Door distributors and small millwork shops prepare doors to order. Today a door moves between separate stations for its window, hinges, lock and faceplates, and every move costs time and position. They need one CNC door cutting router that does all of this in a single clamping and is run by one person. That person must not have to lift the door. Doors arrive standing on end on low trolleys and leave the same way.

The work is one shift a day among wood chips and dust, with constant changes of door size. Window cut-outs must leave the machine by themselves. Users own ISO 30 tool holders, including a right-angle head, and want tools changed without a hand in the machine.

We are a steel fabrication and machining shop. Our largest mill takes work about 2 m long, and at this volume we pay for no dies or moulds. Fence and light curtain are built on site to suit the building.

| Item | Target or limit |
|---|---|
| Volume | 20 a year |
| Door length | 813 to 2,438 mm |
| Door width | 254 to 1,067 mm |
| Door thickness | 44.5 to 57.2 mm |
| Door mass | up to 100 kg |
| Trolley deck | 180 mm above the floor |
| Tool mass | up to 5 kg |
| Rapid travel, along and across the door | at least 40 m/min |
| Position of pockets and bores | within 0.25 mm |
| Floor bay, without fence and aisles | 7.6 x 2.8 m |
| Machine mass | at most 2,500 kg, on a plain shop slab |
| Supply | 230 V three-phase, 13 kW; air at 6 bar |
| Standards | IEC 60204-1 (isolator 0.6 to 1.9 m high), ISO 13854 (25 mm finger gap) |
| Works cost | EUR 80,000 |

## Design

**Fitting a 2.4 m door into a 7.6 m bay**

The door's length drives the layout. If the head stands still and the door feeds under it, the bed needs two door lengths, 4.88 m. A loading table of one more door length makes 7.3 m, which leaves 0.3 m for tools, cabinet and operator's desk. So the door lies still and a gantry moves over it on a 3,588 mm bed.

A second table for finished doors would add 2.4 m and break the limit too. Finished doors therefore run back to the table they came from. A short powered outfeed of four rollers fills the far end of the bed, where a customer with more room can add that second table.

One person can't lift 100 kg, so the table tilts 75 degrees and takes the door standing. Its pivot is 822 high and 710 from the foot plate, which puts the plate's lip 169 above the floor when the deck is up, just under the trolley's 180. From there a door that leaves would have to be lifted 11 mm. Holding the deck at 71 degrees would raise the lip, but air locked in the ram would give under the door. Instead the operator pegs a 25 mm acetal bar of 1.9 kg onto the foot plate before the finished door runs back, which puts the lip at 822 - 685 sin 75° + 126 cos 75° = 193. For arriving doors the bar lies on the stand's low rail.

Flat is the hardest position. Against the bar the longest door asks 981 N x 0.534 m = 524 N m, and with the deck I estimate 795 N m. A 100 mm air cylinder at 6 bar gives 4,712 N x 0.256 m x 0.9 = 1,085 N m. At 75 degrees its arm shrinks to 169 mm, but the load's arm has almost gone.

**A straight bed without a big mill**

The base is welded from hollow section, with side beams of 260 x 180 x 10. Half of a 400 kg gantry at mid-span bends one beam by 2,000 x 3,144³ / (48 x 210,000 x 7.93e7) = 0.08 mm. Filling the beams with concrete would damp them, but adds about 660 kg to an estimated 2,000 and breaks the mass limit. They stay empty.

Our mill can't take this frame, and sending it out for machining works against the cost aim. Instead, ground steel pads 12 thick are levelled on jack screws to 0.03 mm, and 4 mm of epoxy is injected under them. The rails never depend on the weldment being flat. The gantry's parts do fit our mill, so their seats are milled after welding and stress relief.

**Driving both sides of the gantry**

Two servos would need a second motor and drive, and electronic squaring. One 1.5 kW servo with a 10:1 right-angle reducer costs less and keeps the sides coupled when power is off. The pinions sit 780 high, and a cross shaft there would run through the conveyor beams, which fill 702 to 882. So the 45 mm half shafts lie behind the gantry beam at 1,160, and a steel-cord belt inside each upright brings the drive down.

- Force: 4.8 N m x 10 x 0.9 / 0.024 m = 1,800 N, and 5,400 N at peak.
- Speed: 300 rpm on a 48 mm pinion is 45 m/min.
- Stopping: at 5,400 N on 400 kg the gantry stops in 21 mm. The switches trip 25 before the buffers. The 4 mm left are 5 ms at full speed, so the delay of switch and drive and the motor's own inertia have to be worked out.

The cross beam is 200 x 200 x 8. A 150 tube would save weight, but the two Y rail pads need 164 mm of face. One kilonewton at mid-span bends the 200 tube by 0.009 mm.

The Y carriage uses the same pinion on a 750 W servo and 10:1 reducer: 900 N for about 95 kg. Carriage and slide plates are 20 mm aluminium; in steel the two would weigh about 31 kg more. Z is a 25 x 10 ball screw driven directly by 750 W. It gives 2π x 2.4 x 0.9 / 0.01, about 1,350 N, against 490 N of slide, spindle and 5 kg tool. Its servo has a brake, because the slide would fall without one.

**Holding the door and leaving its edges open**

The door rides on two narrow belts. One belt beam is fixed and forms the datum; the other moves to suit the width. A single central screw would lie where cut-outs drop, so two belt-linked screws sit near the two door stops, under steel guards. A 400 W servo with 5:1 gives 3.2 kN, far more than a beam on rails needs.

Four air cylinders pull a padded bar down on each margin, with jaws from 33 to 63. A short door is held by the near pair on each side only. Those four pull 4 x 800 N after the friction in their guides; with friction of 0.3 on both faces that holds 1.9 kN. The spindle at 6.4 N m on a 12 mm cutter pushes 1.07 kN.

Between the edge guides the door's edge is open for the right-angle head. The guides cover 76 mm each at 350, 695, 1,605 and 1,950 from the stopped end, and the entry guides cover the first 120 mm and what lies beyond 2,180; the buyer must say whether any of his hinges or locks fall there. Cut-outs fall on sixteen free rollers sloping 13 degrees and roll out at the side. At 123 pitch a piece under about 246 wide can tip between two rollers, so narrow windows need closer rollers, at most half the piece's width apart.

**Tools, air and cables**

The 8 kW, 24,000 rpm spindle is bought with an ISO 30 drawbar. Eight acetal forks over the infeed end hold the tools under a hood that opens by itself. The last place has a slot that takes the angle head one way round only.

Four cable chains serve X, Y, Z and the moving belt beam. Each servo has a single hybrid cable, which keeps every bend in a chain at 7.5 diameters or more. Stop buttons on desk and table drop the exhaust valve and all valve coils, then both contactors. Pilot check valves hold the deck where it is.

**Made twenty times a year**

Frames are sawn tube and laser-cut plate, welded. Covers are folded sheet. Housings and head plates are milled from aluminium. Stepped shafts are turned. Rails, racks, screws, bearings and drives are bought, and one worm gearmotor type serves both belts, the outfeed and the table.

The frame is welded, drilled and painted, then levelled on its feet. X and W rails are bedded next, then come offcut rollers, belt beams, cabinet and outfeed. The uprights go on their blocks, the beam is dowelled down, and the X drive is coupled with the gantry square. Carriage, slide and spindle follow, then chains, tool rack and table. For service, the carriage cover comes off with eight screws and the chain's bracket screws, once the cables through its window are unplugged, and the cabinet has a hinged door.

**Check against the brief**

- Door sizes: met. The beams open from 254 to 1,073. The far door stop puts the longest door between 192 and 2,630 along the bed, the near one between 330 and 2,768, and the spindle travels from 136 to 2,936. With the cutter down, the tool forks stop the spindle's nose at about 220, so some 20 mm at the end of the longest door's face stay out of reach; no window, hinge or lock lies there.
- Door mass: met on paper, 1,085 against 795 N m.
- Trolley: met, with the lip at 169 for a door that arrives and, with the bar pegged on, at 193 for one that leaves.
- Tool mass: met, with Z at 1,350 against 490 N.
- Rapid travel: met, 45 m/min on both axes against 40.
- Position: to be tested. I estimate 0.11 mm of wind-up in the X drive at rated force, without the reducer, besides the bed's 0.08 mm. The play in reducers and racks has to be added before release and held against the 0.25.
- Bay: met, about 6.8 x 2.5 m of 7.6 x 2.8.
- Mass: estimated at 2,000 kg of 2,500, to be weighed. Four 110 mm feet spread even 2,500 kg to 0.65 N/mm², little for a concrete slab.
- Supply: the motors' ratings add up to 12.9 kW and never all run together. Losses come on top, so the load of each working step has to be worked out and the spindle's inverter limited to suit. The draw is to be measured.
- Standards: isolator height met, at 665 against 600 to 1,900. Finger gap missed at the deck's four rubber rests, on which it lands. Elsewhere deck and stand stay 34 apart beside the pivot, and when the table is flat its drive motor and pulley stay 25 from the stand's top rail. That sets the drive's place: 20 further out the motor would come within 8, and 11 lower the pulley within 14. The deck moves only while a button on the table is held; the rests still need guards, and how these let the deck come down has to be worked out.
- Cost: not costed. Part prices and shop hours must first be added up against the EUR 80,000. The single gantry servo, the epoxy-bedded pads and the repeated gearmotor serve it.

Three weak spots remain. The lock cutter enters only 50 mm before the angle head meets the clamp bar, enough for latch bores and faceplates but not for deep mortises; the buyer must say whether his locks need them. Air knives clear the door, but there is no dust extraction. The operator would breathe that dust, so the spindle needs a hose to the shop's extractor and a brush hood that lifts by itself for tool changes and the angle head; air flow, also at the angle head, and room beside clamp bars and forks have to be worked out. The Y, Z and W blocks and the ball nuts need a grease gun, because the automatic pump serves only the hidden X blocks.

The model that follows still lacks these, and all three hold up its release:
- the dust hood
- the guards at the deck's rests
- the closer rollers for narrow cut-outs

design.py (build123d, millimetres) builds the pieces and their assembly, and ends with product, the parts list, where each made piece names the folder of its shop programs. Part 1 of 6:

FILE: design.py
"""Four-axis CNC door router with tool rack, outfeed, offcut rack, flip table and operator's pedestal.

x runs across the bed (machine Y and W), y along it from the infeed end (machine X), z up.
Tube sections are (width, height, wall); hole patterns are lists of points on a face.
"""
import math
from collections import defaultdict
from contextlib import contextmanager

from build123d import *


UP, DOWN, RIGHT, LEFT, BACK, FRONT = (0, 0, 1), (0, 0, -1), (1, 0, 0), (-1, 0, 0), (0, 1, 0), (0, -1, 0)
SIDES = (-1, 1)
CENTRE = [(0, 0)]


def row(count, pitch, middle=0):
    return [middle + (k - (count - 1) / 2) * pitch for k in range(count)]


def grid(first, second):
    return [(a, b) for a in first for b in second]


def four(a, b):
    return grid((-a / 2, a / 2), (-b / 2, b / 2))


def circle_of_four(d):
    return four(d / math.sqrt(2), d / math.sqrt(2))


def around(centres, pattern):
    return [(a + u, b + v) for a, b in centres for u, v in pattern]


def upright(points):
    return [(b, a) for a, b in points]


def widened(ends, by):
    return ends[0] - by, ends[1] + by


# Metric screws
PITCH = {3: 0.5, 4: 0.7, 5: 0.8, 6: 1, 8: 1.25, 10: 1.5, 12: 1.75, 14: 2, 16: 2, 20: 2.5}
TAP_DRILL = {3: 2.5, 4: 3.3, 5: 4.2, 6: 5, 8: 6.8, 10: 8.5, 12: 10.2, 14: 12, 16: 14, 20: 17.5}
CLEAR = {3: 3.4, 4: 4.5, 5: 5.5, 6: 6.6, 8: 9, 10: 11, 12: 13.5}
HEAD_D = {3: 5.5, 4: 7, 5: 8.5, 6: 10, 8: 13, 10: 16, 12: 18}
BUTTON_D = {4: 7.6, 5: 9.5, 6: 10.5, 8: 14}
SPANNER = {3: 5.5, 5: 8, 6: 10, 8: 13, 10: 16, 12: 18, 14: 21, 16: 24, 20: 30}
STANDOFF_STUD, STANDOFF_TAP = {3: 6, 6: 6, 8: 10}, {3: 7, 6: 14, 8: 12}
PLAY, SHEET_T, AXLE_TAP, BEARING_GRIP, CLINCH_HOLE, WASHER_T = 0.1, 2, 17, 0.012, 6.4, 1.6
DOWEL_HOLE = 9.97  # grips a 10 m6 dowel

# Bought machine elements
SHAFT_D, X_SHAFT_D, HALF_SHAFT_D = 20, 30, 45
KEY = dict(d=SHAFT_D, w=6, h=6, length=20, seat=6.5, top=12.8)  # DIN 6885 A; seat and keyway from the axis
PINION_KEY, LARGE_KEY = {**KEY, "length": 32}, dict(d=X_SHAFT_D, w=8, h=7, length=32, seat=11, top=18.3)
FLANGE_BOLTS, FLANGE_T, FLANGE_SET = grid((-45, 45), [0]), 11, 30  # UCFL204
LARGE_FLANGE_BOLTS, LARGE_FLANGE_T, LARGE_FLANGE_SET = grid(row(2, 117), [0]), 13, 36  # UCFL206
THRUST_UNIT, THRUST_BOLTS, THRUST_NUT = (20, 68, 28), circle_of_four(53), (32, 10)  # ZKLF2068 and its M20 x 1 nut
GUIDE_30 = dict(rail=(28, 26), block=(60, 97), height=45, bolts=four(40, 40), m=8, tap=10, pitch=80, seat=14)
GUIDE_25 = dict(rail=(23, 22), block=(48, 84), height=40, bolts=four(35, 35), m=6, tap=8, pitch=60, seat=13)
BLOCK_SEAL = 13
MODULE, PINION_TEETH, PINION_W, PINION_L = 2, 24, 26, 40
PINION_R, TOOTH_PITCH = MODULE * PINION_TEETH / 2, MODULE * math.pi
RACK_W, RACK_LINE, RACK_HOLE, RACK_SEAT, RACK_PITCH = 24, 22, 9, 17, 250
PULLEY_D, PULLEY_HUB, PULLEY_L, BELT_W, BELT_T = 70, 12, 48, 30, 3  # HTD 8M, 28 teeth
X_PULLEY_D, X_PULLEY_L = 95.4, 38  # HTD 8M, 38 teeth, on a taper bush 1615
BELT_MID = (PULLEY_HUB + PULLEY_L) / 2
JOCKEY_D, JOCKEY_L, JOCKEY_TAP = 40, 50, 22  # tension rollers on the belts' backs
X_JOCKEY_D = 120  # the least that a steel-cord 8M belt takes on its back
SCREW_D, SCREW_LEAD, NUT_D, NUT_L, NUT_FLANGE, NUT_BOLTS = 25, 10, 40, 58, 12, circle_of_four(51)
SERVO_80 = dict(flange=80, spigot=70, bolts=circle_of_four(90), shaft=(19, 35), key=6)
SERVO_100 = dict(flange=100, spigot=95, bolts=circle_of_four(115), shaft=(24, 45), key=8)
SERVO_FLANGE_T, SERVO_L = 8, {"X": 160, "Y": 140, "Z": 190, "W": 110}
REDUCER_L, REDUCER_SPIGOT, REDUCER_SHAFT, REDUCER_BOLTS = 115, 56, 57, circle_of_four(70)
GEARBOX_W, GEARBOX_BOLTS, WORM_OFFSET = 90, four(54, 44), 35
PINION_CLAMP, GEARBOX_SET, GEARMOTOR_BOX = [(-15.5, 33)], 96, (125, -135, 45)
BUFFER_D, BUFFER_H, SHORT_BUFFER_H, X_BUFFER, SENSOR_L, SENSOR_GAP = 30, 20, 15, (40, 30), 50, 2
SWITCH_TAB, SWITCH_REACH, X_SWITCH_REACH = (40, 15, 8), 115, 40  # tabs from which sensors look sideways at what passes
VALVE_BOLTS, VALVE_H = grid((-15, 15), [0]), 22

# Doors
PASS_Z = 895
DOOR_NARROW, DOOR_WIDE, DOOR_SET, DOOR_T, FEED_PLAY = 254, 1067, 914, 45, 6
DATUM_X, GUIDE_X = -555, 12.5  # the fixed beam's outer face, and the door's edge inside it
MOVING_X = DATUM_X + DOOR_SET + 2 * GUIDE_X

# Base
BED_LENGTH, BED_TOP, SIDE_X, CAP_T = 3588, 710, 720, 6
SIDE_TUBE, LEG_TUBE, END_TUBE = (180, 260, 10), (180, 180, 10), (150, 400, 8)  # walls
BED_MID, SIDE_Z, UNDER_Z = BED_LENGTH / 2, BED_TOP - SIDE_TUBE[1] / 2, BED_TOP - SIDE_TUBE[1]
INNER_X, OUTER_X = SIDE_X - SIDE_TUBE[0] / 2, SIDE_X + SIDE_TUBE[0] / 2
LEG_Y, SOLE_Z, SOLE_T, END_Z = (96, 3240), 55, 20, 320
END_TOP = END_Z + END_TUBE[1] / 2
# No mill takes the whole base, so its ground rail pads are levelled on jack screws and bedded in epoxy
PAD_W, PAD_T, BEDDING, X_JACKS = 60, 12, 4, grid((-22, 22), row(8, 480))
X_SEAT_Z = BED_TOP + BEDDING + PAD_T
STOP_ANGLE, STOP_W, STOP_BOLTS, STOP_BUFFER = (50, 75, 10), 70, grid((-15, 15), [32]), [(0, 53)]
AIR_UNIT_AT, AIR_UNIT_BOLTS = (520, 90), grid((-62, 62), [0])  # on the near end member
DUMP_VALVE_AT, DUMP_VALVE_BOLTS = (370, 70), grid((-50, 50), [-30])  # safety exhaust valve
TERMINAL_AT, TERMINAL_BOLTS = (380, 20), grid((-120, 120), [0])  # valve terminal
VALVE_ROW, END_CLIP_Z = row(7, 22, 30), 485
HANGER, HANGER_Y, LANE_PITCH = (170, 48, 5), row(5, 580, 1580), 14  # cable way
LANES, LANE_Z = row(10, LANE_PITCH, SIDE_X), UNDER_Z - 28
NEAR_EARTH, FAR_EARTH, SIDE_EARTH, BEAM_EARTH = (520, -130), (-160, -30), (-130, -20), (780, 20)  # earth screws

# X axis and gantry
X_WORK, X_TRIP, X_OVERRUN = (-2110, 690), 5, 30  # the switches trip, and the buffers touch, so far past the working travel
X_RANGE, X_RAIL_X, X_RAIL_L, X_RAIL_HOLES = widened(X_WORK, X_OVERRUN), 755, 3480, 44
BEAM_TUBE, BEAM_L, BEAM_Y, BEAM_Z, BEAM_CAP_T = (200, 200, 8), 1776, 2550, 1160, 12
BEAM_HALF = BEAM_TUBE[0] / 2
SHOE, SHOE_Y = (190, 150, 20), (2255, 2753)
SHOE_Z = X_SEAT_Z + GUIDE_30["height"]
UPRIGHT_Z = SHOE_Z + SHOE[2]
UPRIGHT_GAP, UPRIGHT_T = 124, 15
UPRIGHT_HALF = UPRIGHT_GAP / 2 + UPRIGHT_T
SEAT, SEAT_BOLTS, SEAT_DOWELS = (220, 190, 20), four(190, 120), grid((-95, 95), [0])
UPRIGHT_H = BEAM_Z - BEAM_HALF - 2 * SEAT[2] - UPRIGHT_Z
WEB_Y, WEB_Z, WEB_H, WEB_T, WEB_BOLTS = -84, 120, 200, 12, (-30, 70)
PINION_Y, PINION_Z, CROSS_Y = 2600, 780, 2737  # drive train
X_BELT_SPAN = math.hypot(CROSS_Y - PINION_Y, BEAM_Z - PINION_Z)
X_BELT_SLOPE = math.degrees(math.atan2(BEAM_Z - PINION_Z, CROSS_Y - PINION_Y))
X_BELT_JOCKEY = (120, 75)  # along the line of centres and ahead of it
X_RACK_L, X_RACK_Y, X_RACK_Z = 3000, PINION_Y - 113 * TOOTH_PITCH, PINION_Z - PINION_R - RACK_LINE
STRIP = (20, 40)  # drilled for the rack from a jig that rides on the levelled rail
BRUSH_Y, BRUSH_BOLTS = (-37, 37), grid([0], (20, 36))  # brushes sweep the rack before and behind each pinion
PINION_X, X_PULLEY_X, SHAFT_END_X, HALF_SHAFT_X = INNER_X - 1, 774, 876, 106
COUPLING_D, COUPLING_L, COUPLING_SEAT, COUPLING_BOLTS = 56, 80, 9, four(41, 40)
BEVEL_FOOT, BEVEL_FOOT_T, BEVEL_FACE, BEVEL_BOLTS, BEVEL_PAD = 67, 12, 135, four(144, 100), (180, 140, 20)
KNIFE, KNIFE_X, KNIFE_BOLTS = (560, 40, 24), 300, grid((-240, 240), [0])  # air knives
PUMP_X, PUMP_BOLTS, GREASE_Y, KNIFE_VALVE_AT = -400, grid((-60, 60), [-40]), 60, (400, -50)
RISER_TUBE, RISER_Z, RISER_EXIT_Z, RISER_HOLE = (60, 100, 3), (660, 1000), 950, 46

# Y axis and head; heights are measured from the beam's axis, widths from the spindle's
Y_RANGE, HEAD_X = (-565, 870), -150  # the angle head's cutters go down outside both clamp bars
Y_RAIL_V, Y_RAIL_L, Y_RAIL_HOLES, Y_PAD_W, Y_LEDGE = 62, 1770, 30, 40, 3  # the gantry's seats are milled after welding
Y_BLOCKS = grid((-115, 110), (-Y_RAIL_V, Y_RAIL_V))
PLATE_T, CARRIAGE_U, CARRIAGE_V = 20, (-200, 160), (-95, 505)
CARRIAGE_STEP = (35, 56)  # the left stop and its buffer enter a step in the plate's edge
CARRIAGE_BACK = BEAM_Y - BEAM_HALF - PAD_T - GUIDE_25["height"]
CARRIAGE_FACE = CARRIAGE_BACK - PLATE_T
Y_STOP_T, Y_STOP_BOLTS, Y_BUFFER = 12, grid((-75, -40), (-30, 30)), [(CARRIAGE_FACE + PLATE_T / 2 - BEAM_Y, 0)]
SHELF_V, SHELF_T, SHELF_D, SHELF_BOLTS = 155, 15, 272, (-100, 0, 125)
ROOF_V = CARRIAGE_V[1] - SHELF_T
SHELF_LINES = (SHELF_V + SHELF_T / 2, ROOF_V + SHELF_T / 2)
COVER_T, COVER_BOLTS = 2, (30, 170)
COVER_D = SHELF_D + 2 * COVER_T
Y_MOTOR_AT, Y_SENSOR_AT, RELEASE_VALVE_AT, SHELF_WAY = (40, 136), (-30, 80), (110, 40), (-20, 30)  # on the shelf
BOARD, BOARD_AT, BOARD_BOLTS, BOARD_POST = (110, 64, 1.6), (-125, 110), four(100, 54), 10
BOARD_PLUGS, BOARD_ROW, PLUG_TOP = (-30, -4, 15, 33), 22, 11
DISTRIBUTOR_V, DISTRIBUTOR_BOLTS, DISTRIBUTOR_PORTS = 420, grid([0], (-42, 42)), row(4, 18)
Y_RACK_L, Y_RACK_X = 1500, HEAD_X + Y_MOTOR_AT[0] + 24 * TOOTH_PITCH
Y_RACK_Y = CARRIAGE_BACK + Y_MOTOR_AT[1] - PINION_R - RACK_LINE
RACK_PAD, RACK_PAD_Y = (1660, 50), 2494
Y_DOG, Y_DOG_BOLTS, Y_BRAKING = (45, 14, 10), grid((-12, 12), [0]), 15  # the switch trips so far before the buffer
Y_DOGS = [(HEAD_X + Y_SENSOR_AT[0] + end, CARRIAGE_BACK + Y_SENSOR_AT[1] - RACK_PAD_Y) for end in widened(Y_RANGE, Y_DOG[0] / 2 - Y_BRAKING)]

# Z axis and spindle
Z_RANGE, Z_RAIL_U, Z_RAIL_HOLES = (-120, 130), 62, 10
Z_RAIL_L, Z_RAIL_V = CARRIAGE_V[1] - CARRIAGE_V[0], sum(CARRIAGE_V) / 2
Z_BLOCKS = grid((-Z_RAIL_U, Z_RAIL_U), (75, 325))
SLIDE_W, SLIDE_V = 190, (-10, 495)
SLIDE_BACK = CARRIAGE_FACE - GUIDE_25["height"]
SPINDLE_HALF, SLOT_U, GAUGE_Z, SPINDLE_AIR_Z = 71.5, 40, 1110, 420
SPINDLE_Y = SLIDE_BACK - PLATE_T - SPINDLE_HALF
SLOT_LIP, SLOT_BAR, SLOT_BOLTS, SLOT_V = 9, (15, 160, 8), row(3, 65), 190  # T-slots of the spindle
CHEEK_T, CHEEK_Y, CHEEK_BOLTS = 10, (-188, 37), (140, 230, 380, 460)
CAP_BOLTS, CAP_CHEEK_Y, HEAD_CAP_T = (-20, 60), -165, 10
Z_SCREW_U, Z_SCREW_OFF, NUT_V = -150, 41, 306  # ball screw
BRACKET_W, BRACKET_L, BRACKET_FACE, BRACKET_BACK, BRACKET_BOLTS = 70, 50, 45, 33, grid((-28, 28), (-40, -22))
RING_T, HOUSING_W, HOUSING_BOLTS, LOW_HOUSING_H, TOP_HOUSING_H, STAND_H = 8, 80, (-15, 15), 25, 32, 72
BEARING_Z, RINGS_PROUD, Z_FLAT = (17, 40, 12), 0.3, 6
LOW_HOUSING_V = NUT_V - NUT_L + Z_RANGE[0] - RING_T - LOW_HOUSING_H
TOP_HOUSING_V = NUT_V + NUT_FLANGE + Z_RANGE[1] + RING_T
STAND_V = TOP_HOUSING_V + TOP_HOUSING_H + RINGS_PROUD
Z_COUPLING_V, Z_COUPLING_L = STAND_V + 15, 44
TAPER_D, TAPER_L = 31.75, 48  # ISO 30, 7:24
TAPER_TIP = TAPER_D - TAPER_L * 7 / 24
HOLDER_D, HOLDER_FLANGE, HOLDER_L, BIT_D, TOOL_L = 50, (3.2, 19.1), 60, 12, 140
GROOVE_D, GROOVE_W, GROOVE_AT, GROOVE_FLANK = 44.3, 3.75, 11.1, math.tan(math.radians(30))  # V groove of ISO 7388-1, size 30
TORQUE_PIN, TORQUE_PIN_D, TORQUE_ARM_W, HINGE_REACH, LOCK_REACH = [(0, -43)], 12, 24, 105, 125  # of the angle head

# Cable chains: section, bend radius, link pitch, fixed run, moving run. Each is drawn as a fixed and a moving half
X_CHAIN = dict(w=70, h=44, r=100, pitch=62, fixed=1116, moving=496)
Y_CHAIN = dict(w=60, h=36, r=75, pitch=43, fixed=516, moving=344)
Z_CHAIN = dict(w=50, h=30, r=70, pitch=38, fixed=190, moving=190)
W_CHAIN = dict(w=50, h=26, r=55, pitch=34, fixed=85, moving=333)
CHAIN_EAR, CHAIN_EAR_T, CHAIN_BOLTS = 10, 4, (-10, 10)
TRAY_T = 3
X_TRAY, X_TRAY_Y, X_TRAY_Z, X_TRAY_BOLTS, X_TRAY_BOLT_Z = (100, 1740), 2710, 487, row(4, 500), 58
X_CHAIN_X = X_RAIL_X + UPRIGHT_HALF + RISER_TUBE[0] / 2
X_CHAIN_Z = X_TRAY_Z + TRAY_T + X_CHAIN["h"] / 2
X_BEND_Y = BEAM_Y + WEB_Y + RISER_TUBE[1] / 2 + X_CHAIN["moving"]
Y_TRAY, Y_TRAY_AT, Y_TRAY_BOLTS = (1480, 110), (-140, 70), grid(row(4, 460), [-35])
Y_CHAIN_Y, Y_CHAIN_Z = 2621, BEAM_Z + BEAM_HALF + TRAY_T + Y_CHAIN["h"] / 2
Y_BEND_X = HEAD_X + CARRIAGE_U[0] - COVER_T - Y_CHAIN["moving"]
Z_CHAIN_U, Z_CHAIN_Y = -70, 2300
W_CHAIN_END, W_CHAIN_Y, W_CHAIN_Z = 438, 65, END_TOP + W_CHAIN["h"] / 2
W_BEND_X = W_CHAIN_END - W_CHAIN["moving"]

# W axis
W_WORK, W_TRIP, W_OVERRUN = (DOOR_NARROW - DOOR_SET, DOOR_WIDE + FEED_PLAY - DOOR_SET), 2, 5
W_RANGE = widened(W_WORK, W_OVERRUN)
CONVEYOR_Y, BEARER_OFF, BEARER_TUBE, BEARER_Z = 1480, 1160, (80, 140, 8), 546
BEARER_Y = [CONVEYOR_Y + s * BEARER_OFF for s in SIDES]
W_PAD_X, W_PAD_W, W_JACKS = (-588, 628), 50, grid(row(3, 500, 50), (-18, 18))
W_RAIL_X, W_RAIL_L, W_RAIL_HOLES, W_BLOCKS = 57, 1040, 18, (-95, 5)
W_PAD_TOP = BEARER_Z + BEARER_TUBE[1] / 2 + BEDDING + PAD_T
BEAM_FOOT, SADDLE_BOLTS, DATUM_BOLTS = (110, 50), four(88, 28), grid((-20, 20), [0])
SADDLE_T, SADDLE_HALF, SADDLE_NOSE, SADDLE_NOSE_X, SADDLE_ARM = 20, 26, 37, 20, (-55, 5)
W_SCREW_OFF, W_SCREW_Z = 1076, W_PAD_TOP + GUIDE_25["height"] - BRACKET_FACE  # the screws and their guards lie under a door's 127 end rail
W_LUG_X, W_LUG_T, W_LUG_TOP, W_LUG_REACH = (-388, 590), 12, 68, 42
W_MOTOR_X, W_MOTOR_DROP, W_PULLEY_X = -423, 140, (-437, -487)
W_JOCKEYS = [(36, -W_MOTOR_DROP / 2), (100, -20)]
TOW_BOLTS, TOW_ARM_Z = grid((32, 62), [SADDLE_T / 2]), (-50, 22)
W_LUG_ROOT = BEARER_OFF - BEARER_TUBE[0] / 2 - W_SCREW_OFF
GUARD_X, GUARD_BACK, GUARD_SKIRT, GUARD_T = (-490, 615), 54, 105, 3
GUARD_BOLTS = grid(widened(W_LUG_X, W_LUG_T / 2), (-20, 20))

# Conveyor beams; x inward from the outer face, y from the middle towards the drive, z from the pass line
CONVEYOR_TUBE, CONVEYOR_L, BELT_BED, CONVEYOR_BELT_T, CONVEYOR_FOOT_T = (60, 180, 6), 2360, (25, 8), 5, 10
CONVEYOR_X = CONVEYOR_TUBE[0] / 2
CONVEYOR_Z = -CONVEYOR_BELT_T - BELT_BED[1] - CONVEYOR_TUBE[1] / 2
SADDLE_X = MOVING_X - CONVEYOR_X
W_STOP_X = (DATUM_X + CONVEYOR_X + BEAM_FOOT[0] / 2, W_PAD_X[1] - STOP_ANGLE[2])
SADDLE_ENDS = [face - SADDLE_X - end for face, end in zip(widened(W_STOP_X, -SHORT_BUFFER_H), W_RANGE)]
DRUM_D, DRUM_W, DRUM_Y, DRUM_CHEEK_T, DRUM_CHEEK_BOLTS = 100, 54, 1240, 10, grid((-112, -80), (-22, 22))
DRUM_Z, DRUM_RIM_D, DRUM_TRACK = -CONVEYOR_BELT_T - DRUM_D / 2, 106, BELT_BED[0] + 2
DRUM_SHAFT_X, BEARING_DRUM = (-46, 174), (20, 47, 14)
CLAMP_Y = (-800, -455, 455, 800)  # between the usual hinge places, whichever stop the door's head lies on
CLAMP_STROKE, CYLINDER_Z, DOOR_STOP_Y = 30, -40, -1025
CYLINDER_W, CYLINDER_BOLTS, CYLINDER_TAPS_X, CYLINDER_TAPS_Y = 64, grid((-32, 32), (-80, -35)), (15, 49), (-28, 28)
CYLINDER_L, CYLINDER_PORTS, HOSE_CLIP_Z = 148, (22, 42), -165
POST, GUIDE_H, GUIDE_LEAD = (30, 76, 30), 48, (8, 24)
FLARE, FLARE_LAND, FLARE_Z, FLARE_T = (55, 190), (-15, 45), 5, 20  # fixed guides gather the door at both ends of each beam
FLARE_Y, FLARE_SEAT, FLARE_BOLTS = 1065, (30, 70, 70), grid([-15], (-22, 22))
CLAMP_TUBE, CLAMP_X, CLAMP_PLATE, CLAMP_PAD = (50, 60, 4), -5, (70, 6), (20, 5)  # a 54 lock bore at 60 backset clears pad and belt
CLAMP_Z = CYLINDER_Z + POST[2] + GUIDE_H
JAW_SHUT = CLAMP_Z - CLAMP_PAD[1]  # the jaws open from 33 to 63

# Tool rack over the infeed end
BRIDGE_TUBE, BRIDGE_X, BRIDGE_Y, BRIDGE_Z, TIE_Z = (60, 60, 4), 680, -40, (605, 1075), 770
BRIDGE_SPAN = 2 * BRIDGE_X - BRIDGE_TUBE[0]
BRIDGE_PAD, BRIDGE_PAD_AT, BRIDGE_BOLTS, BRIDGE_FOOT_T = (90, 90, 15), (585, 645), four(40, 50), 10
BRIDGE_EAR = (735, 685)  # a fifth screw outside each post, into the side beam's cap
TOOL_SHELF, TOOL_SHELF_Y = (1120, 160, 10), 20
POCKET_X, POCKET_Y = row(8, 130), SPINDLE_Y + X_WORK[0] + 2
FORK_T, FORK_BOLTS, FORK_RIDGE = 8, grid([0], (-123, -88)), 3.6
FORK_SEAT, FORK_THROAT = GROOVE_D / 2 + PLAY, GROOVE_D / 2 - 0.4
FORK_Z = BRIDGE_Z[1] + TOOL_SHELF[2]
TOUCH_PAD_AT, TOUCH_POST_L, PHOTOCELL_AT = (-605, 142), 310, [(-390, 10)]
BALL_X, BALL_H, BALL_POST_L = (-450, -50), 30, 64  # ball supports between entry roller and belts
HOOD_Z, HOOD_Y, HOOD_TOP, HOOD_HALF, HOOD_CHEEK_T, HOOD_OPEN = 1125, (-70, 240), 75, 712, 5, 80
ACTUATOR_X, ACTUATOR_BOLTS = 710, (-100, -75)

# Rollers, outfeed and flip table
TABLE_X, ROLLER_SPAN, ROLLER_D, ROLLER_TUBE, AXLE_D = -125, 1050, 54, (48, 1.5), 15
ROLLER_Z = PASS_Z - ROLLER_D / 2
PLAIN_HEAD, DRIVE_HEAD, HEAD_PLUG, SLEEVE_WALL = 5, 35, 23, (ROLLER_D - ROLLER_TUBE[0] - PLAY) / 2
ROLLER_L = ROLLER_SPAN - PLAIN_HEAD - DRIVE_HEAD
BAND_D, BAND_R, BAND_GROOVES = 5, 21.5, (9, 24)
RAIL_INNER_X = TABLE_X + ROLLER_SPAN / 2
ENTRY_Y, ENTRY_ARM_T, SPACER_D, END_PLAY = -225, 10, 12, 1
MEMBER_TUBE, MEMBER_Z, MOTOR_PLATE, STUB_D, STUB_Y, TUBE_CAP_T = (40, 60, 4), 842, (140, 96, 10), 25, 55, 3
OUTFEED_TUBE, OUTFEED_L, OUTFEED_Y, OUTFEED_Z, OUTFEED_PITCH = (20, 50, 2.5), 800, 3200, 857, 250
OUTFEED_ROLLERS, OUTFEED_MEMBERS = row(4, OUTFEED_PITCH, OUTFEED_Y), (LEG_Y[1], 3435)
OUTFEED_POST, END_EYE_X = (40, 40, 4), -390
OUTFEED_POST_X, OUTFEED_FOOT, OUTFEED_BOLTS, OUTFEED_MOTOR_X = row(2, 800, TABLE_X), (110, 110, 10), four(82, 82), 560
DECK_TUBE, DECK_L, DECK_Y, DECK_PITCH = (20, 80, 2.5), 2430, -1615, 280
DECK_ROLLERS, DECK_MEMBERS = row(9, DECK_PITCH, -1625), (-2280, -1745, -930)
DECK_W, DECK_END = ROLLER_SPAN + 2 * DECK_TUBE[0], DECK_Y - DECK_L / 2
DECK_MOTOR_X, DECK_MOTOR_Z, DECK_STUB_Z = 335, 811, 832  # motor and pulley stay 25 from the stand's top rail
END_BAR, FOOT_PLATE, FOOT_PLATE_BOLTS = (60, 12), (146, 6), grid(row(4, 330), [0])
PACKING, PACKING_AT, PACKING_PEGS = (900, 60, 25), [(45, 76)], grid(row(2, 600), [0])  # its place on the foot plate
LAY, LAY_Z = (60, 90, 12), PASS_Z + 8  # the door is stood against this side lay, in line with the datum guides
STAND_LEG, STAND_RAIL, STAND_Y, STAND_TOP, STAND_LOW_Z = (50, 50, 3), (50, 80, 3), (-2055, -420), 762, 205
STAND_SOLE_Z, STAND_SOLE_T, REST_Y = 95, 16, (-1960, -885)
STAND_MID, CLIP_Y = sum(STAND_Y) / 2, row(3, 420, -1100)
PIVOT_Y, PIVOT_Z, PIVOT_LUG_X, LUG_T, FLIP = -2120, 822, 450, 12, 75
TRUNNION, ROD_PIN, TRUNNION_HALF, EYE_W, PIN_D, DECK_LUG_T = (-1875, 722), (-1860, 835), 66, 25, 20, 10
ARM_T, DOG_POINT, ARM_VALVE = 20, (15, 10), -90
STATION, STATION_Y, STATION_BOLTS, STATION_BUTTONS = (170, 64, 55), -1800, grid((-95, 95), [0]), grid(row(3, 52), [0])  # the loader's buttons
STATION_GLAND = (STATION_BUTTONS[-1][0], 25)
ROD_REACH, FLIP_PORTS = math.dist(TRUNNION, ROD_PIN), (-12, -380)
PIN_PLAY, PIN_END, CLIP_GROOVE = 0.06, 5, (19, 1.3)
CLEVIS_HALF = EYE_W / 2 + 0.5 + DECK_LUG_T

# Offcut rack
OFFCUT_TOE, OFFCUT_SLOPE, OFFCUT_L, OFFCUT_H, OFFCUT_T, OFFCUT_Y = (-1360, 105), 13, 1330, 50, 10, (305, 2875)
OFFCUT_TUBE, OFFCUT_TIE, OFFCUT_STATIONS, LONG_ROLLERS = (38, 2.5), (30, 30, 3), [(62 + 123 * k, 8) for k in range(16)], 11
OFFCUT_ROLLERS, BED_ROLLERS = OFFCUT_STATIONS[:LONG_ROLLERS], OFFCUT_STATIONS[LONG_ROLLERS:]
OFFCUT_SPAN = OFFCUT_Y[1] - OFFCUT_Y[0]
BUSH_FLANGE, BUSH_L, BUSH_GAP, BUSH_GRIP = 3, 24, 2, 0.09
TAB, TAB_BOLTS = (130, 70, 12), grid((-42, 42), [-8])
TAB_Z = UNDER_Z - TAB[1] / 2
BED_CHEEK_TOP, BED_CHEEK_BOLTS = 575, [(30, 545), (250, 545), (440, 550)]  # shorter rollers go on between the bearers, under the whole door
BED_ROLLER_Y = widened(BEARER_Y, -BEARER_TUBE[0] / 2 - WASHER_T - OFFCUT_T)

# Cabinet, seen from its covers
CABINET, CABINET_Z, CABINET_T, CABINET_FRAME_T = (1220, 580, 264), 415, 2, 6
CABINET_BOLTS, CABINET_POST = grid((-572, 572), (-255, 65)), 15
BACKPLATE, BACKPLATE_T = (1170, (-265, 185)), 5
BACKPLATE_EARTH, BODY_EARTH, PANEL_EARTH = (300, 172), (400, 250), (-540, -120)
FRONT_W, OPENING, PANEL_TOP = 1250, (1176, (-268, 188)), 210
PANEL_BOLTS, PANEL_HINGES, HANDLE_BOLTS = grid([0], (-278, 198)) + grid([599], (-200, 120)), (-200, 120), grid([550], (-100, 20))
HINGE_PIN = (-7, 0, 8)
ENTRY_STRIP_Y, ENTRY_HOLES, ENTRY_BOLTS = 245, row(15, 34), grid((-275, 275), [0])
FAN_AT, FAN_D, FAN_L, FAN_BOLTS, ISOLATOR_AT = (-170, 132), 176, 95, four(180, 180), (540, 250)
# Plug-in units: width, height, depth, and where they sit on the backplate
UNITS = {
    "Spindle inverter": ((180, 230, 185), [(-465, 45)]),
    "Servo drive": ((65, 180, 175), grid(row(4, 80, -155), [-130])),
    "Conveyor inverter": ((68, 130, 130), grid(row(4, 80, 170), [-130])),
    "Braking resistor": ((50, 200, 40), [(410, -130)]),
    "Line filter": ((70, 200, 90), [(510, -130)]),
    "Controller": ((200, 100, 90), [(-250, 100)]),
    "Safety relay": ((45, 100, 115), [(-122, 100)]),
    "Power supply": ((80, 125, 125), [(-55, 100)]),
    "Branch breakers": ((144, 90, 75), [(61, 100)]),
    "Terminal block": ((200, 60, 50), [(237, 100)]),
    "Contactor": ((55, 115, 120), grid((370, 465), [100])),
    "Breaker": ((54, 90, 75), [(530, 100)]),
}
UNIT_EAR, UNIT_EAR_T, PLUG_R = 8, 3, 55

# Pedestal
PEDESTAL_AT, PEDESTAL_TURN, PEDESTAL_BASE, COLUMN_TUBE = (-1372, 3770), -50, (300, 300, 20), (140, 140, 4)
COLUMN_HOLE, COLUMN_HOLE_Z = 25, 35
DESK_Z, DESK_T, CONSOLE, CONSOLE_Y = 769, 6, (340, 240, 70), -40
CONSOLE_BOLTS, BUTTONS, PANEL_HOLE = grid((-70, 70), [20]), grid((120, 60), [-120]), 22.5  # 22 mm panel devices
SCREEN, SCREEN_AT, SCREEN_TILT, VESA = (372, 236, 40), (0, 5, 185), 18, four(100, 100)  # VESA 100


# ---------------------------------------------------------------- features

def at(x=0, y=0, z=0, way=UP, xdir=None):
    """A frame whose z points along way."""
    return Location(Plane((x, y, z), x_dir=xdir or (BACK if way[0] else RIGHT), z_dir=way))


def spots(way, level, points):
    """Frames on the face that looks along way; points give the other two coordinates in the order x, y, z."""
    axis = [abs(c) for c in way].index(1)
    return [at(*p[:axis], level, *p[axis:], way=way) for p in points]


def sloped(toe, angle, points):
    """Points given along and square to a slope that rises from its toe."""
    c, s = math.cos(math.radians(angle)), math.sin(math.radians(angle))
    return [(toe[0] + a * c - b * s, toe[1] + a * s + b * c) for a, b in points]


def span(size):
    return size if isinstance(size, tuple) else (-size / 2, size / 2)


def block(x, y, z, mode=Mode.ADD):
    """A box; each size is a (from, to) pair or a width about the middle."""
    (x0, x1), (y0, y1), (z0, z1) = span(x), span(y), span(z)
    with Locations((x0, y0, z0)):
        Box(x1 - x0, y1 - y0, z1 - z0, align=Align.MIN, mode=mode)


def bosses(frames, d, height):
    with Locations(*frames):
        Cylinder(d / 2, height, align=(Align.CENTER, Align.CENTER, Align.MIN))


def holes(frames, d, depth):
    with Locations(*frames):
        Cylinder(d / 2, depth, align=(Align.CENTER, Align.CENTER, Align.MAX), mode=Mode.SUBTRACT)


def disc(d, z0, z1):
    bosses([at(z=z0)], d, z1 - z0)


def bore(d, z0, z1):
    holes([at(z=z1)], d, z1 - z0)


def through(points, d, t):
    holes(spots(UP, t, points), d, t)


def counterbores(frames, m, sink, depth):
    holes(frames, CLEAR[m], depth)
    holes(frames, HEAD_D[m] + 1, sink)


def blind_threads(frames, m, depth):
    holes(frames, m, depth)
    holes(frames, TAP_DRILL[m], depth + 3 * PITCH[m])


def rectangle(x, y, radius=0):
    (x0, x1), (y0, y1) = span(x), span(y)
    with BuildSketch() as sketch:
        with Locations(((x0 + x1) / 2, (y0 + y1) / 2)):
            RectangleRounded(x1 - x0, y1 - y0, radius) if radius else Rectangle(x1 - x0, y1 - y0)
    return sketch.sketch


def outline(points, radius=0):
    turn = sum(a[0] * b[1] - a[1] * b[0] for a, b in zip(points, points[1:] + points[:1]))
    with BuildSketch() as sketch:
        Polygon(*(points if turn > 0 else points[::-1]), align=None)
        if radius:
            fillet(sketch.vertices(), radius)
    return sketch.sketch


def octagon(width, corner):
    a, b = width / 2, width / 2 - corner
    return outline([(a, -b), (a, b), (b, a), (-b, a), (-a, b), (-a, -b), (-b, -a), (b, -a)])


def hexagon(flats):
    with BuildSketch() as sketch:
        RegularPolygon(flats / 2, 6, major_radius=False)
    return sketch.sketch


def slots(points, length, width, turn=0):
    with BuildSketch() as sketch:
        with Locations(*points):
            SlotOverall(length, width, rotation=turn)
    return sketch.sketch


def pad(sketch, z, plane=Plane.XY, mode=Mode.ADD):
    """Extrudes a sketch between two levels over a plane."""
    z0, z1 = span(z)
    extrude(plane.offset(z0) * sketch, z1 - z0, dir=plane.z_dir, mode=mode)


def cut(sketch, z, plane=Plane.XY):
    pad(sketch, z, plane, Mode.SUBTRACT)


def turned(profile, mode=Mode.ADD):
    """Revolves (radius, z) points about z."""
    revolve(Plane.XZ * outline(profile), Axis.Z, mode=mode)


def tube(section, length, plane):
    """A hollow section with the corner radii of EN 10219."""
    w, h, wall = section
    pad(rectangle(w, h, 2 * wall), length, plane)
    cut(rectangle(w - 2 * wall, h - 2 * wall, wall), length, plane)


def folded(x, y, t, flanges):
    """Sheet on z = 0 with flanges {way: height} bent up, inner radius t; x and y are the outside sizes."""
    ends = [span(x), span(y)]
    flat = [(lo + 2 * t * (low in flanges), hi - 2 * t * (high in flanges)) for (lo, hi), (low, high) in zip(ends, ((LEFT, RIGHT), (FRONT, BACK)))]
    block(*flat, (0, t))
    for way, height in flanges.items():
        axis, sign = (0, way[0]) if way[0] else (1, way[1])
        root = flat[axis][sign > 0]
        lo, hi = (edge + s * t * (edge != end) for s, edge, end in zip((1, -1), flat[1 - axis], ends[1 - axis]))
        with BuildSketch() as section:
            with Locations((root, 2 * t)):
                Circle(2 * t)
                Circle(t, mode=Mode.SUBTRACT)
            with Locations((root + sign * t, t)):
                Rectangle(2 * t, 2 * t, mode=Mode.INTERSECT)
            with Locations((root + sign * 1.5 * t, t + height / 2)):
                Rectangle(t, height - 2 * t)
        pad(section.sketch, (lo, hi) if axis else (-hi, -lo), Plane.YZ if axis else Plane.XZ)


def shaft(length, keys=()):
    """A chamfered drive shaft along z with key seats towards +x."""
    stepped_shaft([(SHAFT_D, length)])
    key_seats(keys)


def stepped_shaft(steps):
    """Each step is a diameter and the level where it ends."""
    corners = [(d / 2, z) for (_, start), (d, end) in zip([(0, 0)] + steps, steps) for z in (start, end)]
    (first, _), (last, length) = corners[0], corners[-1]
    turned([(0, 0), (first - 1, 0), (first, 1), *corners[1:-1], (last, length - 1), (last - 1, length), (0, length)])


def key_seats(levels, size=KEY):
    cut(slots(grid([0], levels), size["length"], size["w"], 90), (size["seat"], size["d"]), Plane.YZ)


def keyed_bore(z0, z1, size=KEY):
    bore(size["d"], z0, z1)
    block((0, size["top"]), size["w"], (z0, z1), Mode.SUBTRACT)


def jockey_slot(spot, slack, turn, t):
    """Lets a tension roller back off its belt by slack, or go 8 further into it."""
    cut(slots(sloped(spot, turn, [((8 - slack) / 2, 0)]), slack + 8 + CLEAR[10], CLEAR[10], turn), (0, t))


def chain_anchor(chain, bend_x, y):
    """The bolts of a fixed end that lies to the right of its bend."""
    return around([(bend_x + chain["fixed"] + CHAIN_EAR, y)], grid([0], CHAIN_BOLTS))


def rail_holes(guide, count, middle=0):
    return row(count, guide["pitch"], middle)


def rack_holes(length, middle=0):
    return row(length // RACK_PITCH, RACK_PITCH, middle)


def chain_window(chain):
    return chain["w"] - 10, chain["h"] - 8


def unit_bolts(name):
    reach = UNITS[name][0][1] / 2 + UNIT_EAR
    return grid([0], (-reach, reach))


# ---------------------------------------------------------------- base

X_STOPS = [at(0, s * BED_MID, xdir=(-s, 0, 0)) for s in SIDES]
W_STOP = at(W_PAD_X[1], xdir=BACK)
X_PAD_BOLTS = {8: grid([0], rail_holes(GUIDE_30, X_RAIL_HOLES)) + [(x, s * (BED_MID - y)) for s in SIDES for x, y in STOP_BOLTS]}
W_PAD_BOLTS = {6: grid(rail_holes(GUIDE_25, W_RAIL_HOLES, W_RAIL_X), [0]),
               8: around([(DATUM_X + CONVEYOR_X, 0)], DATUM_BOLTS) + [(W_PAD_X[1] - y, x) for x, y in STOP_BOLTS]}


def side_beam(s):
    tube(SIDE_TUBE, BED_LENGTH - 2 * CAP_T, Plane.XZ)
    holes(spots(UP, SIDE_TUBE[1] / 2, around([(s * (X_RAIL_X - SIDE_X), 0)], X_PAD_BOLTS[8])), 8, SIDE_TUBE[2])
    holes(spots(DOWN, -SIDE_TUBE[1] / 2, CENTRE), 9, SIDE_TUBE[2])  # weld vent


def make_left_side_beam():
    with BuildPart() as p:
        side_beam(-1)
    return p.part


def make_right_side_beam():
    tray = [(X_TRAY_Y + y - BED_MID, X_TRAY_Z + X_TRAY_BOLT_Z - SIDE_Z) for y in X_TRAY_BOLTS]
    with BuildPart() as p:
        side_beam(1)
        holes(spots(RIGHT, SIDE_TUBE[0] / 2, tray), 6, SIDE_TUBE[2])
        holes(spots(RIGHT, SIDE_TUBE[0] / 2, [SIDE_EARTH]), 5, SIDE_TUBE[2])
    return p.part


def tube_cap(section, t):
    pad(rectangle(section[0], section[1], 2 * section[2]), (0, t))


def make_side_beam_cap():
    with BuildPart() as p:
        tube_cap(SIDE_TUBE, CAP_T)
    return p.part


def make_near_beam_cap():
    with BuildPart() as p:
        tube_cap(SIDE_TUBE, CAP_T)
        through(around([(-SIDE_X, -SIDE_Z)], [BRIDGE_EAR]), 10, CAP_T)
    return p.part


def make_leg():
    with BuildPart() as p:
        tube(LEG_TUBE, (0, UNDER_Z - SOLE_Z - SOLE_T), Plane.XY)
    return p.part


def make_sole_plate():
    with BuildPart() as p:
        tube_cap(LEG_TUBE, SOLE_T)
        through(CENTRE, 20, SOLE_T)
    return p.part


def make_near_end_member():
    w, h, wall = END_TUBE
    with BuildPart() as p:
        tube(END_TUBE, 2 * INNER_X, Plane.YZ)
        holes(spots(FRONT, -w / 2, around([AIR_UNIT_AT], AIR_UNIT_BOLTS) + around([DUMP_VALVE_AT], DUMP_VALVE_BOLTS)), 6, wall)
        holes(spots(BACK, w / 2, around([TERMINAL_AT], TERMINAL_BOLTS)), 6, wall)
        holes(spots(BACK, w / 2, [NEAR_EARTH]), 5, wall)
        holes(spots(UP, h / 2, chain_anchor(W_CHAIN, W_BEND_X, W_CHAIN_Y - LEG_Y[0])), 5, wall)
    return p.part


def make_far_end_member():
    w, h, wall = END_TUBE
    with BuildPart() as p:
        tube(END_TUBE, 2 * INNER_X, Plane.YZ)
        holes(spots(BACK, w / 2, around([(0, CABINET_Z - END_Z)], CABINET_BOLTS)), 8, wall)
        holes(spots(UP, h / 2, around(grid(OUTFEED_POST_X, [0]), OUTFEED_BOLTS)), 8, wall)
        holes(spots(UP, h / 2, [FAR_EARTH]), 5, wall)
    return p.part


def make_bearer():
    w, h, wall = BEARER_TUBE
    with BuildPart() as p:
        tube(BEARER_TUBE, 2 * INNER_X, Plane.YZ)
        for m, points in W_PAD_BOLTS.items():
            holes(spots(UP, h / 2, points), m, wall)
        holes(spots(BACK, w / 2, around([(0, -BEARER_Z)], BED_CHEEK_BOLTS)), 8, w)
    return p.part


def rail_pad(x, y, bolts, jacks, t):
    block(x, y, (0, t))
    for m, points in bolts.items():
        through(points, CLEAR[m], t)
    through(jacks, 6, t)


def make_x_rail_pad():
    with BuildPart() as p:
        rail_pad(PAD_W, BED_LENGTH, X_PAD_BOLTS, X_JACKS, PAD_T)
    return p.part


def make_x_bedding():
    with BuildPart() as p:
        rail_pad(PAD_W, BED_LENGTH - 2 * CAP_T, X_PAD_BOLTS, X_JACKS, BEDDING)
    return p.part


def make_rack_strip():
    with BuildPart() as p:
        block(STRIP[0], X_RACK_L, (0, STRIP[1]))
        holes(spots(RIGHT, STRIP[0] / 2, grid(rack_holes(X_RACK_L), [X_RACK_Z + RACK_HOLE - BED_TOP])), 6, STRIP[0])
    return p.part


def make_w_rail_pad():
    with BuildPart() as p:
        rail_pad(W_PAD_X, W_PAD_W, W_PAD_BOLTS, W_JACKS, PAD_T)
    return p.part


def make_w_bedding():
    with BuildPart() as p:
        rail_pad(W_PAD_X, W_PAD_W - 2, W_PAD_BOLTS, W_JACKS, BEDDING)
    return p.part


def screw_lug(bottom):
    """The origin is the screw's axis; the guard is screwed to the top edge."""
    root, reach, top = -W_LUG_ROOT, W_LUG_REACH - 1, W_LUG_TOP
    pad(outline([(root, bottom), (0, bottom), (reach, -35), (reach, top - 5), (reach - 5, top), (root, top)]), (0, W_LUG_T))
    blind_threads(spots(BACK, top, [(y, W_LUG_T / 2) for _, y in GUARD_BOLTS[:2]]), 5, 10)


def make_screw_lug():
    """Carries the floating bearing; the slot lets the screw in sideways."""
    with BuildPart() as p:
        screw_lug(-90)
        cut(slots([(30, 0)], 88, 28), (0, W_LUG_T))
        through(upright(FLANGE_BOLTS), 10, W_LUG_T)
    return p.part


def make_thrust_lug():
    with BuildPart() as p:
        screw_lug(-135)
        through(CENTRE, THRUST_NUT[0] + 4, W_LUG_T)
        through(THRUST_BOLTS, 6, W_LUG_T)
    return p.part


def make_w_motor_lug():
    motor, root, bottom = [(0, -W_MOTOR_DROP)], -W_LUG_ROOT, -W_MOTOR_DROP - 45
    with BuildPart() as p:
        pad(outline([(root, bottom), (45, bottom), (45, -110), (120, -84), (120, 8), (75, 8), (40, -52), (20, -52), (10, -62), (root, -62)]), (0, W_LUG_T))
        jockey_slot(W_JOCKEYS[0], 24, 180, W_LUG_T)
        jockey_slot(W_JOCKEYS[1], 40, 90, W_LUG_T)
        through(motor, REDUCER_SPIGOT + 0.5, W_LUG_T)
        through(around(motor, REDUCER_BOLTS), CLEAR[6], W_LUG_T)
    return p.part


def switch_tab(reach):
    """The origin is the sensor's axis."""
    w, head, t = SWITCH_TAB
    with BuildPart() as p:
        block(w, (-reach, head), (0, t))
        through(CENTRE, 12, t)
    return p.part


def make_switch_tab():
    return switch_tab(SWITCH_REACH)


def make_x_switch_tab():
    return switch_tab(X_SWITCH_REACH)


def make_bridge_pad():
    w, h, t = BRIDGE_PAD
    with BuildPart() as p:
        block(w, h, (0, t))
        through(BRIDGE_BOLTS, 10, t)
    return p.part


def make_hanger_tab():
    w, h, t = TAB
    with BuildPart() as p:
        block(w, h, (0, t))
        through(TAB_BOLTS, 10, t)
    return p.part


def make_cable_hanger():
    w, h, t = HANGER
    with BuildPart() as p:
        pad(rectangle(w, (-h, 0), 5), (0, t))
        cut(rectangle(w - 20, (10 - h, -10), 5), (0, t))
    return p.part


def make_end_stop():
    """Its heel is the origin; the buffer stands over the foot."""
    w, h, t = STOP_ANGLE
    with BuildPart() as p:
        pad(outline([(0, 0), (w, 0), (w, t), (t, t), (t, h), (0, h)]), STOP_W, Plane.YZ)
        through(STOP_BOLTS, CLEAR[8], t)
        holes(spots(FRONT, 0, STOP_BUFFER), 8, t)
    return p.part


def make_x_chain_tray():
    w, length = X_TRAY
    anchor = (X_CHAIN_X - OUTER_X, X_BEND_Y - X_CHAIN["fixed"] - CHAIN_EAR - X_TRAY_Y)
    with BuildPart() as p:
        folded((0, w), length, TRAY_T, {LEFT: 70, RIGHT: 45})
        holes(spots(LEFT, 0, grid(X_TRAY_BOLTS, [X_TRAY_BOLT_Z])), CLEAR[6], TRAY_T)
        through(around([anchor], grid(CHAIN_BOLTS, [0])), CLINCH_HOLE, TRAY_T)
    return p.part


# ---------------------------------------------------------------- offcut rack

def make_offcut_rack_end():
    """A sloping bar with a hanger; the origin is the middle of the base's tab."""
    toe, half = (OFFCUT_TOE[0] + SIDE_X, OFFCUT_TOE[1] - TAB_Z), TAB[0] / 2
    bar = sloped(toe, OFFCUT_SLOPE, [(0, -OFFCUT_H / 2), (OFFCUT_L, -OFFCUT_H / 2), (OFFCUT_L, OFFCUT_H / 2), (0, OFFCUT_H / 2)])
    root = [(x, toe[1] + (x - toe[0]) * math.tan(math.radians(OFFCUT_SLOPE))) for x in (-half, half)]
    with BuildPart() as p:
        pad(outline(bar, 4), (0, OFFCUT_T))
        pad(outline([*root, (half, 20), (-half, 20)], 4), (0, OFFCUT_T))
        through(TAB_BOLTS, CLEAR[10], OFFCUT_T)
        through(sloped(toe, OFFCUT_SLOPE, OFFCUT_ROLLERS), DOWEL_HOLE, OFFCUT_T)
    return p.part


def make_offcut_rack_tie():
    with BuildPart() as p:
        tube(OFFCUT_TIE, OFFCUT_SPAN, Plane.XZ)
        holes(spots(DOWN, -OFFCUT_TIE[1] / 2, CENTRE), 4.5, OFFCUT_TIE[2])  # weld vent
    return p.part


def round_tube(d, wall, length):
    disc(d, 0, length)
    bore(d - 2 * wall, 0, length)


def gravity_roller(cheeks):
    with BuildPart() as p:
        round_tube(*OFFCUT_TUBE, cheeks[1] - cheeks[0] - 2 * (BUSH_GAP + BUSH_FLANGE))
    return p.part


def make_offcut_roller():
    return gravity_roller(OFFCUT_Y)


def make_bed_roller():
    return gravity_roller(BED_ROLLER_Y)


def make_bed_roller_cheek():
    """Drawn in the bed's x and z."""
    (first, lift), (last, _) = BED_ROLLERS[0], BED_ROLLERS[-1]
    low, high = sloped(OFFCUT_TOE, OFFCUT_SLOPE, [(first - 30, lift - 22), (last + 20, lift - 22)])
    with BuildPart() as p:
        pad(outline([low, high, (high[0], BED_CHEEK_TOP), (low[0], BED_CHEEK_TOP)], 4), (0, OFFCUT_T))
        through(BED_CHEEK_BOLTS, CLEAR[8], OFFCUT_T)
        through(sloped(OFFCUT_TOE, OFFCUT_SLOPE, BED_ROLLERS), DOWEL_HOLE, OFFCUT_T)
    return p.part


# ---------------------------------------------------------------- W axis and conveyor beams

def saddle(hand):
    """Lies on two runner blocks; its arm reaches to the ball nut, towards +y (hand = 1) or -y."""
    (left, right), half, screw = SADDLE_ENDS, SADDLE_HALF, BEARER_OFF - W_SCREW_OFF
    tip = screw + BRACKET_W / 2 + 3
    corners = [(left, -half), (SADDLE_NOSE_X, -half), (SADDLE_NOSE_X, -SADDLE_NOSE), (right, -SADDLE_NOSE), (right, half),
               (SADDLE_ARM[1], half), (SADDLE_ARM[1], tip), (SADDLE_ARM[0], tip), (SADDLE_ARM[0], half), (left, half)]
    with BuildSketch() as plan:
        add(outline([(x, hand * y) for x, y in corners]))
        fillet([v for v in plan.vertices() if left + 1 < v.X < right - 1 and abs(v.Y) < half + 1], 8.5)
    pad(plan.sketch, (0, SADDLE_T))
    nut_bolts = around([(0, hand * screw)], upright(BRACKET_BOLTS))
    counterbores(spots(UP, SADDLE_T, around(grid(W_BLOCKS, [0]), GUIDE_25["bolts"]) + nut_bolts), 6, 7, SADDLE_T)
    through(SADDLE_BOLTS, 8, SADDLE_T)


def make_saddle():
    with BuildPart() as p:
        saddle(1)
        blind_threads(spots(FRONT, -SADDLE_NOSE, TOW_BOLTS), 6, 12)
    return p.part


def make_far_saddle():
    """Its nose passes the two W limit switches."""
    with BuildPart() as p:
        saddle(-1)
    return p.part

def screw_guard(hand):
    """Drawn on its back; roof and skirt keep chips and offcuts off the ball screw and its pulleys."""
    with BuildPart() as p:
        folded(GUARD_X, tuple(sorted((hand * GUARD_BACK, -hand * (W_LUG_REACH + GUARD_T)))), GUARD_T, {(0, -hand, 0): GUARD_SKIRT})
        cut(slots(GUARD_BOLTS, 10, CLEAR[5]), (0, GUARD_T))
    return p.part


def make_near_screw_guard():
    return screw_guard(1)


def make_far_screw_guard():
    return screw_guard(-1)


def make_tow_arm():
    """Screwed to the saddle's nose, it pulls the W chain."""
    reach, (w, h) = W_CHAIN_END + TRAY_T - SADDLE_X, chain_window(W_CHAIN)
    chain = (W_CHAIN_Z + 2 * W_CHAIN["r"] - W_PAD_TOP - GUIDE_25["height"], BEARER_Y[0] - SADDLE_NOSE - W_CHAIN_Y)
    with BuildPart() as p:
        folded((SADDLE_NOSE_X, reach), TOW_ARM_Z, TRAY_T, {RIGHT: chain[1] + 30})
        through(TOW_BOLTS, CLEAR[6], TRAY_T)
        cut(Pos(*chain) * rectangle(h, w, 3), (reach - TRAY_T, reach), Plane.YZ)
        holes(spots(RIGHT, reach, around([(chain[0] + W_CHAIN["h"] / 2 + CHAIN_EAR, chain[1])], grid([0], CHAIN_BOLTS))), CLINCH_HOLE, TRAY_T)
    return p.part


DATUM_BUFFER = at(BEAM_FOOT[0] / 2, 0, GUIDE_25["height"] + SADDLE_T / 2, RIGHT)


def make_datum_block():
    h = GUIDE_25["height"] + SADDLE_T
    with BuildPart() as p:
        block(*BEAM_FOOT, (0, h))
        counterbores(spots(UP, h, DATUM_BOLTS), 8, 14, h)
        blind_threads(spots(UP, h, SADDLE_BOLTS), 8, 18)
        blind_threads([DATUM_BUFFER], 8, 11)
    return p.part


def make_nut_bracket():
    """Carries a 25 x 10 ball nut of DIN 69051, flange on z = 0; its seat looks along +x."""
    with BuildPart() as p:
        block((-BRACKET_BACK, BRACKET_FACE), BRACKET_W, (-BRACKET_L, 0))
        bore(NUT_D + PLAY, -BRACKET_L, 0)
        chamfer(p.edges().filter_by(GeomType.CIRCLE).sort_by(Axis.Z)[-1], 0.5)
        blind_threads(spots(UP, 0, NUT_BOLTS), 6, 15)
        blind_threads(spots(RIGHT, BRACKET_FACE, BRACKET_BOLTS), 6, 14)
    return p.part


def make_conveyor_beam():
    w, _, wall = CONVEYOR_TUBE
    cheeks = [(s * (DRUM_Y + y), DRUM_Z + z - CONVEYOR_Z) for s in SIDES for y, z in DRUM_CHEEK_BOLTS]
    with BuildPart() as p:
        tube(CONVEYOR_TUBE, CONVEYOR_L, Plane.XZ)
        holes(spots(RIGHT, w / 2, cheeks), 6, w)
        holes(spots(LEFT, -w / 2, around(grid(CLAMP_Y, [CYLINDER_Z - CONVEYOR_Z]), CYLINDER_BOLTS)), 6, wall)
        holes(spots(RIGHT, w / 2, around([(DOOR_STOP_Y, CYLINDER_Z - CONVEYOR_Z)], CYLINDER_BOLTS)), 6, wall)
    return p.part


def make_belt_bed():
    with BuildPart() as p:
        block(BELT_BED[0], CONVEYOR_L, (0, BELT_BED[1]))
    return p.part


def make_conveyor_foot():
    with BuildPart() as p:
        pad(rectangle(*BEAM_FOOT, 3), (0, CONVEYOR_FOOT_T))
        through(SADDLE_BOLTS, CLEAR[8], CONVEYOR_FOOT_T)
    return p.part


def make_drive_cheek():
    with BuildPart() as p:
        pad(rectangle((-130, 62), 90, 10), (0, DRUM_CHEEK_T))
        through(DRUM_CHEEK_BOLTS, CLEAR[6], DRUM_CHEEK_T)
        through(CENTRE, 28, DRUM_CHEEK_T)
        through(FLANGE_BOLTS, 10, DRUM_CHEEK_T)
        through(GEARBOX_BOLTS, 6, DRUM_CHEEK_T)
    return p.part


def make_idler_cheek():
    """Its slots tension the belt."""
    with BuildPart() as p:
        pad(outline([(-130, -45), (-60, -45), (22, -20), (22, 20), (-60, 45), (-130, 45)], 10), (0, DRUM_CHEEK_T))
        cut(slots(DRUM_CHEEK_BOLTS, 22, 7.5), (0, DRUM_CHEEK_T))
        through(CENTRE, CLEAR[8], DRUM_CHEEK_T)
    return p.part


def drum_body(inside):
    """The belt runs in a track between two rims; inside is the upper half of the bore."""
    rim, half = DRUM_RIM_D / 2, DRUM_W / 2
    side = [(DRUM_D / 2, DRUM_TRACK / 2), (rim, DRUM_TRACK / 2), (rim, half - 1), (rim - 1, half), *inside]
    turned(side + [(r, -z) for r, z in side[::-1]])


def make_drive_drum():
    r, half, hole = DRUM_D / 2, DRUM_W / 2, SHAFT_D / 2
    with BuildPart() as p:
        drum_body([(hole + 0.5, half), (hole, half - 0.5)])
        block((0, KEY["top"]), KEY["w"], DRUM_W, Mode.SUBTRACT)
        holes(spots(BACK, r, CENTRE), 6, r)
        holes(spots(BACK, r, CENTRE), CLEAR[8], 26)
    return p.part


def make_idler_drum():
    half, seat = DRUM_W / 2, (BEARING_DRUM[1] - BEARING_GRIP) / 2
    with BuildPart() as p:
        drum_body([(seat + 0.5, half), (seat, half - 0.5), (seat, half - BEARING_DRUM[2]), (seat - 3, half - BEARING_DRUM[2])])
    return p.part


def make_idler_axle():
    r, half, shoulder = (BEARING_DRUM[0] + BEARING_GRIP) / 2, CONVEYOR_TUBE[0] / 2, DRUM_W / 2 - BEARING_DRUM[2]
    side = [(BEARING_DRUM[0] / 2 + 3, shoulder), (r, shoulder), (r, half - 1), (r - 1, half), (0, half)]
    with BuildPart() as p:
        turned(side + [(a, -z) for a, z in side[::-1]])
        blind_threads(spots(UP, half, CENTRE) + spots(DOWN, -half, CENTRE), 8, AXLE_TAP)
    return p.part


DRUM_KEYS = (CONVEYOR_X - DRUM_SHAFT_X[0], CONVEYOR_TUBE[0] + DRUM_CHEEK_T + GEARBOX_W / 2 - DRUM_SHAFT_X[0])


def make_drum_shaft():
    with BuildPart() as p:
        shaft(DRUM_SHAFT_X[1] - DRUM_SHAFT_X[0], DRUM_KEYS)
    return p.part


def make_clamp_post():
    with BuildPart() as p:
        block(POST[0], POST[1], (0, POST[2]))
        through(grid([0], CYLINDER_TAPS_Y), CLEAR[8], POST[2])
    return p.part


def make_edge_guide():
    """Stands on a clamp post and leads the door's edge in from either end."""
    (back, end, _), face, (flare, run) = (size / 2 for size in POST), CYLINDER_TAPS_X[0] + GUIDE_X, GUIDE_LEAD
    with BuildPart() as p:
        pad(outline([(-back, -end), (face - flare, -end), (face, run - end), (face, end - run), (face - flare, end), (-back, end)]), (0, GUIDE_H))
        through(grid([0], CYLINDER_TAPS_Y), CLEAR[8], GUIDE_H)
    return p.part


def make_guide_seat():
    w, length, h = FLARE_SEAT
    with BuildPart() as p:
        block((-w, 0), length, (-h, 0))
        blind_threads(spots(UP, 0, FLARE_BOLTS), 8, 18)
    return p.part


def make_entry_guide():
    """Its land lies within 100 of the stopped door's end, short of the top hinge; turned over, it serves the other end."""
    (flare, run), (start, end), back, heel = FLARE, FLARE_LAND, -FLARE_SEAT[0], -FLARE_SEAT[1] / 2
    tip = GUIDE_X - flare
    with BuildPart() as p:
        pad(outline([(back, heel), (GUIDE_X - GUIDE_LEAD[0], heel), (GUIDE_X, start), (GUIDE_X, end), (tip, end + run), (tip - 14, end + run)], 4), (0, FLARE_T))
        through(FLARE_BOLTS, CLEAR[8], FLARE_T)
    return p.part


CLAMP_BOLTS = around(grid([-CYLINDER_TAPS_X[0] - CLAMP_X], CLAMP_Y), grid([0], CYLINDER_TAPS_Y))


def make_clamp_bar():
    _, h, wall = CLAMP_TUBE
    with BuildPart() as p:
        tube(CLAMP_TUBE, CONVEYOR_L, Plane.XZ)
        holes(spots(DOWN, -h / 2, CLAMP_BOLTS), CLEAR[8], wall)
        holes(spots(UP, h / 2, CLAMP_BOLTS), 15, wall)
    return p.part


def make_clamp_plate():
    """Welded under the bar, it carries the pad out over the belt."""
    (w, t), back = CLAMP_PLATE, -CLAMP_TUBE[0] / 2
    with BuildPart() as p:
        block((back, back + w), CONVEYOR_L, (0, t))
        through(CLAMP_BOLTS, CLEAR[8], t)
    return p.part
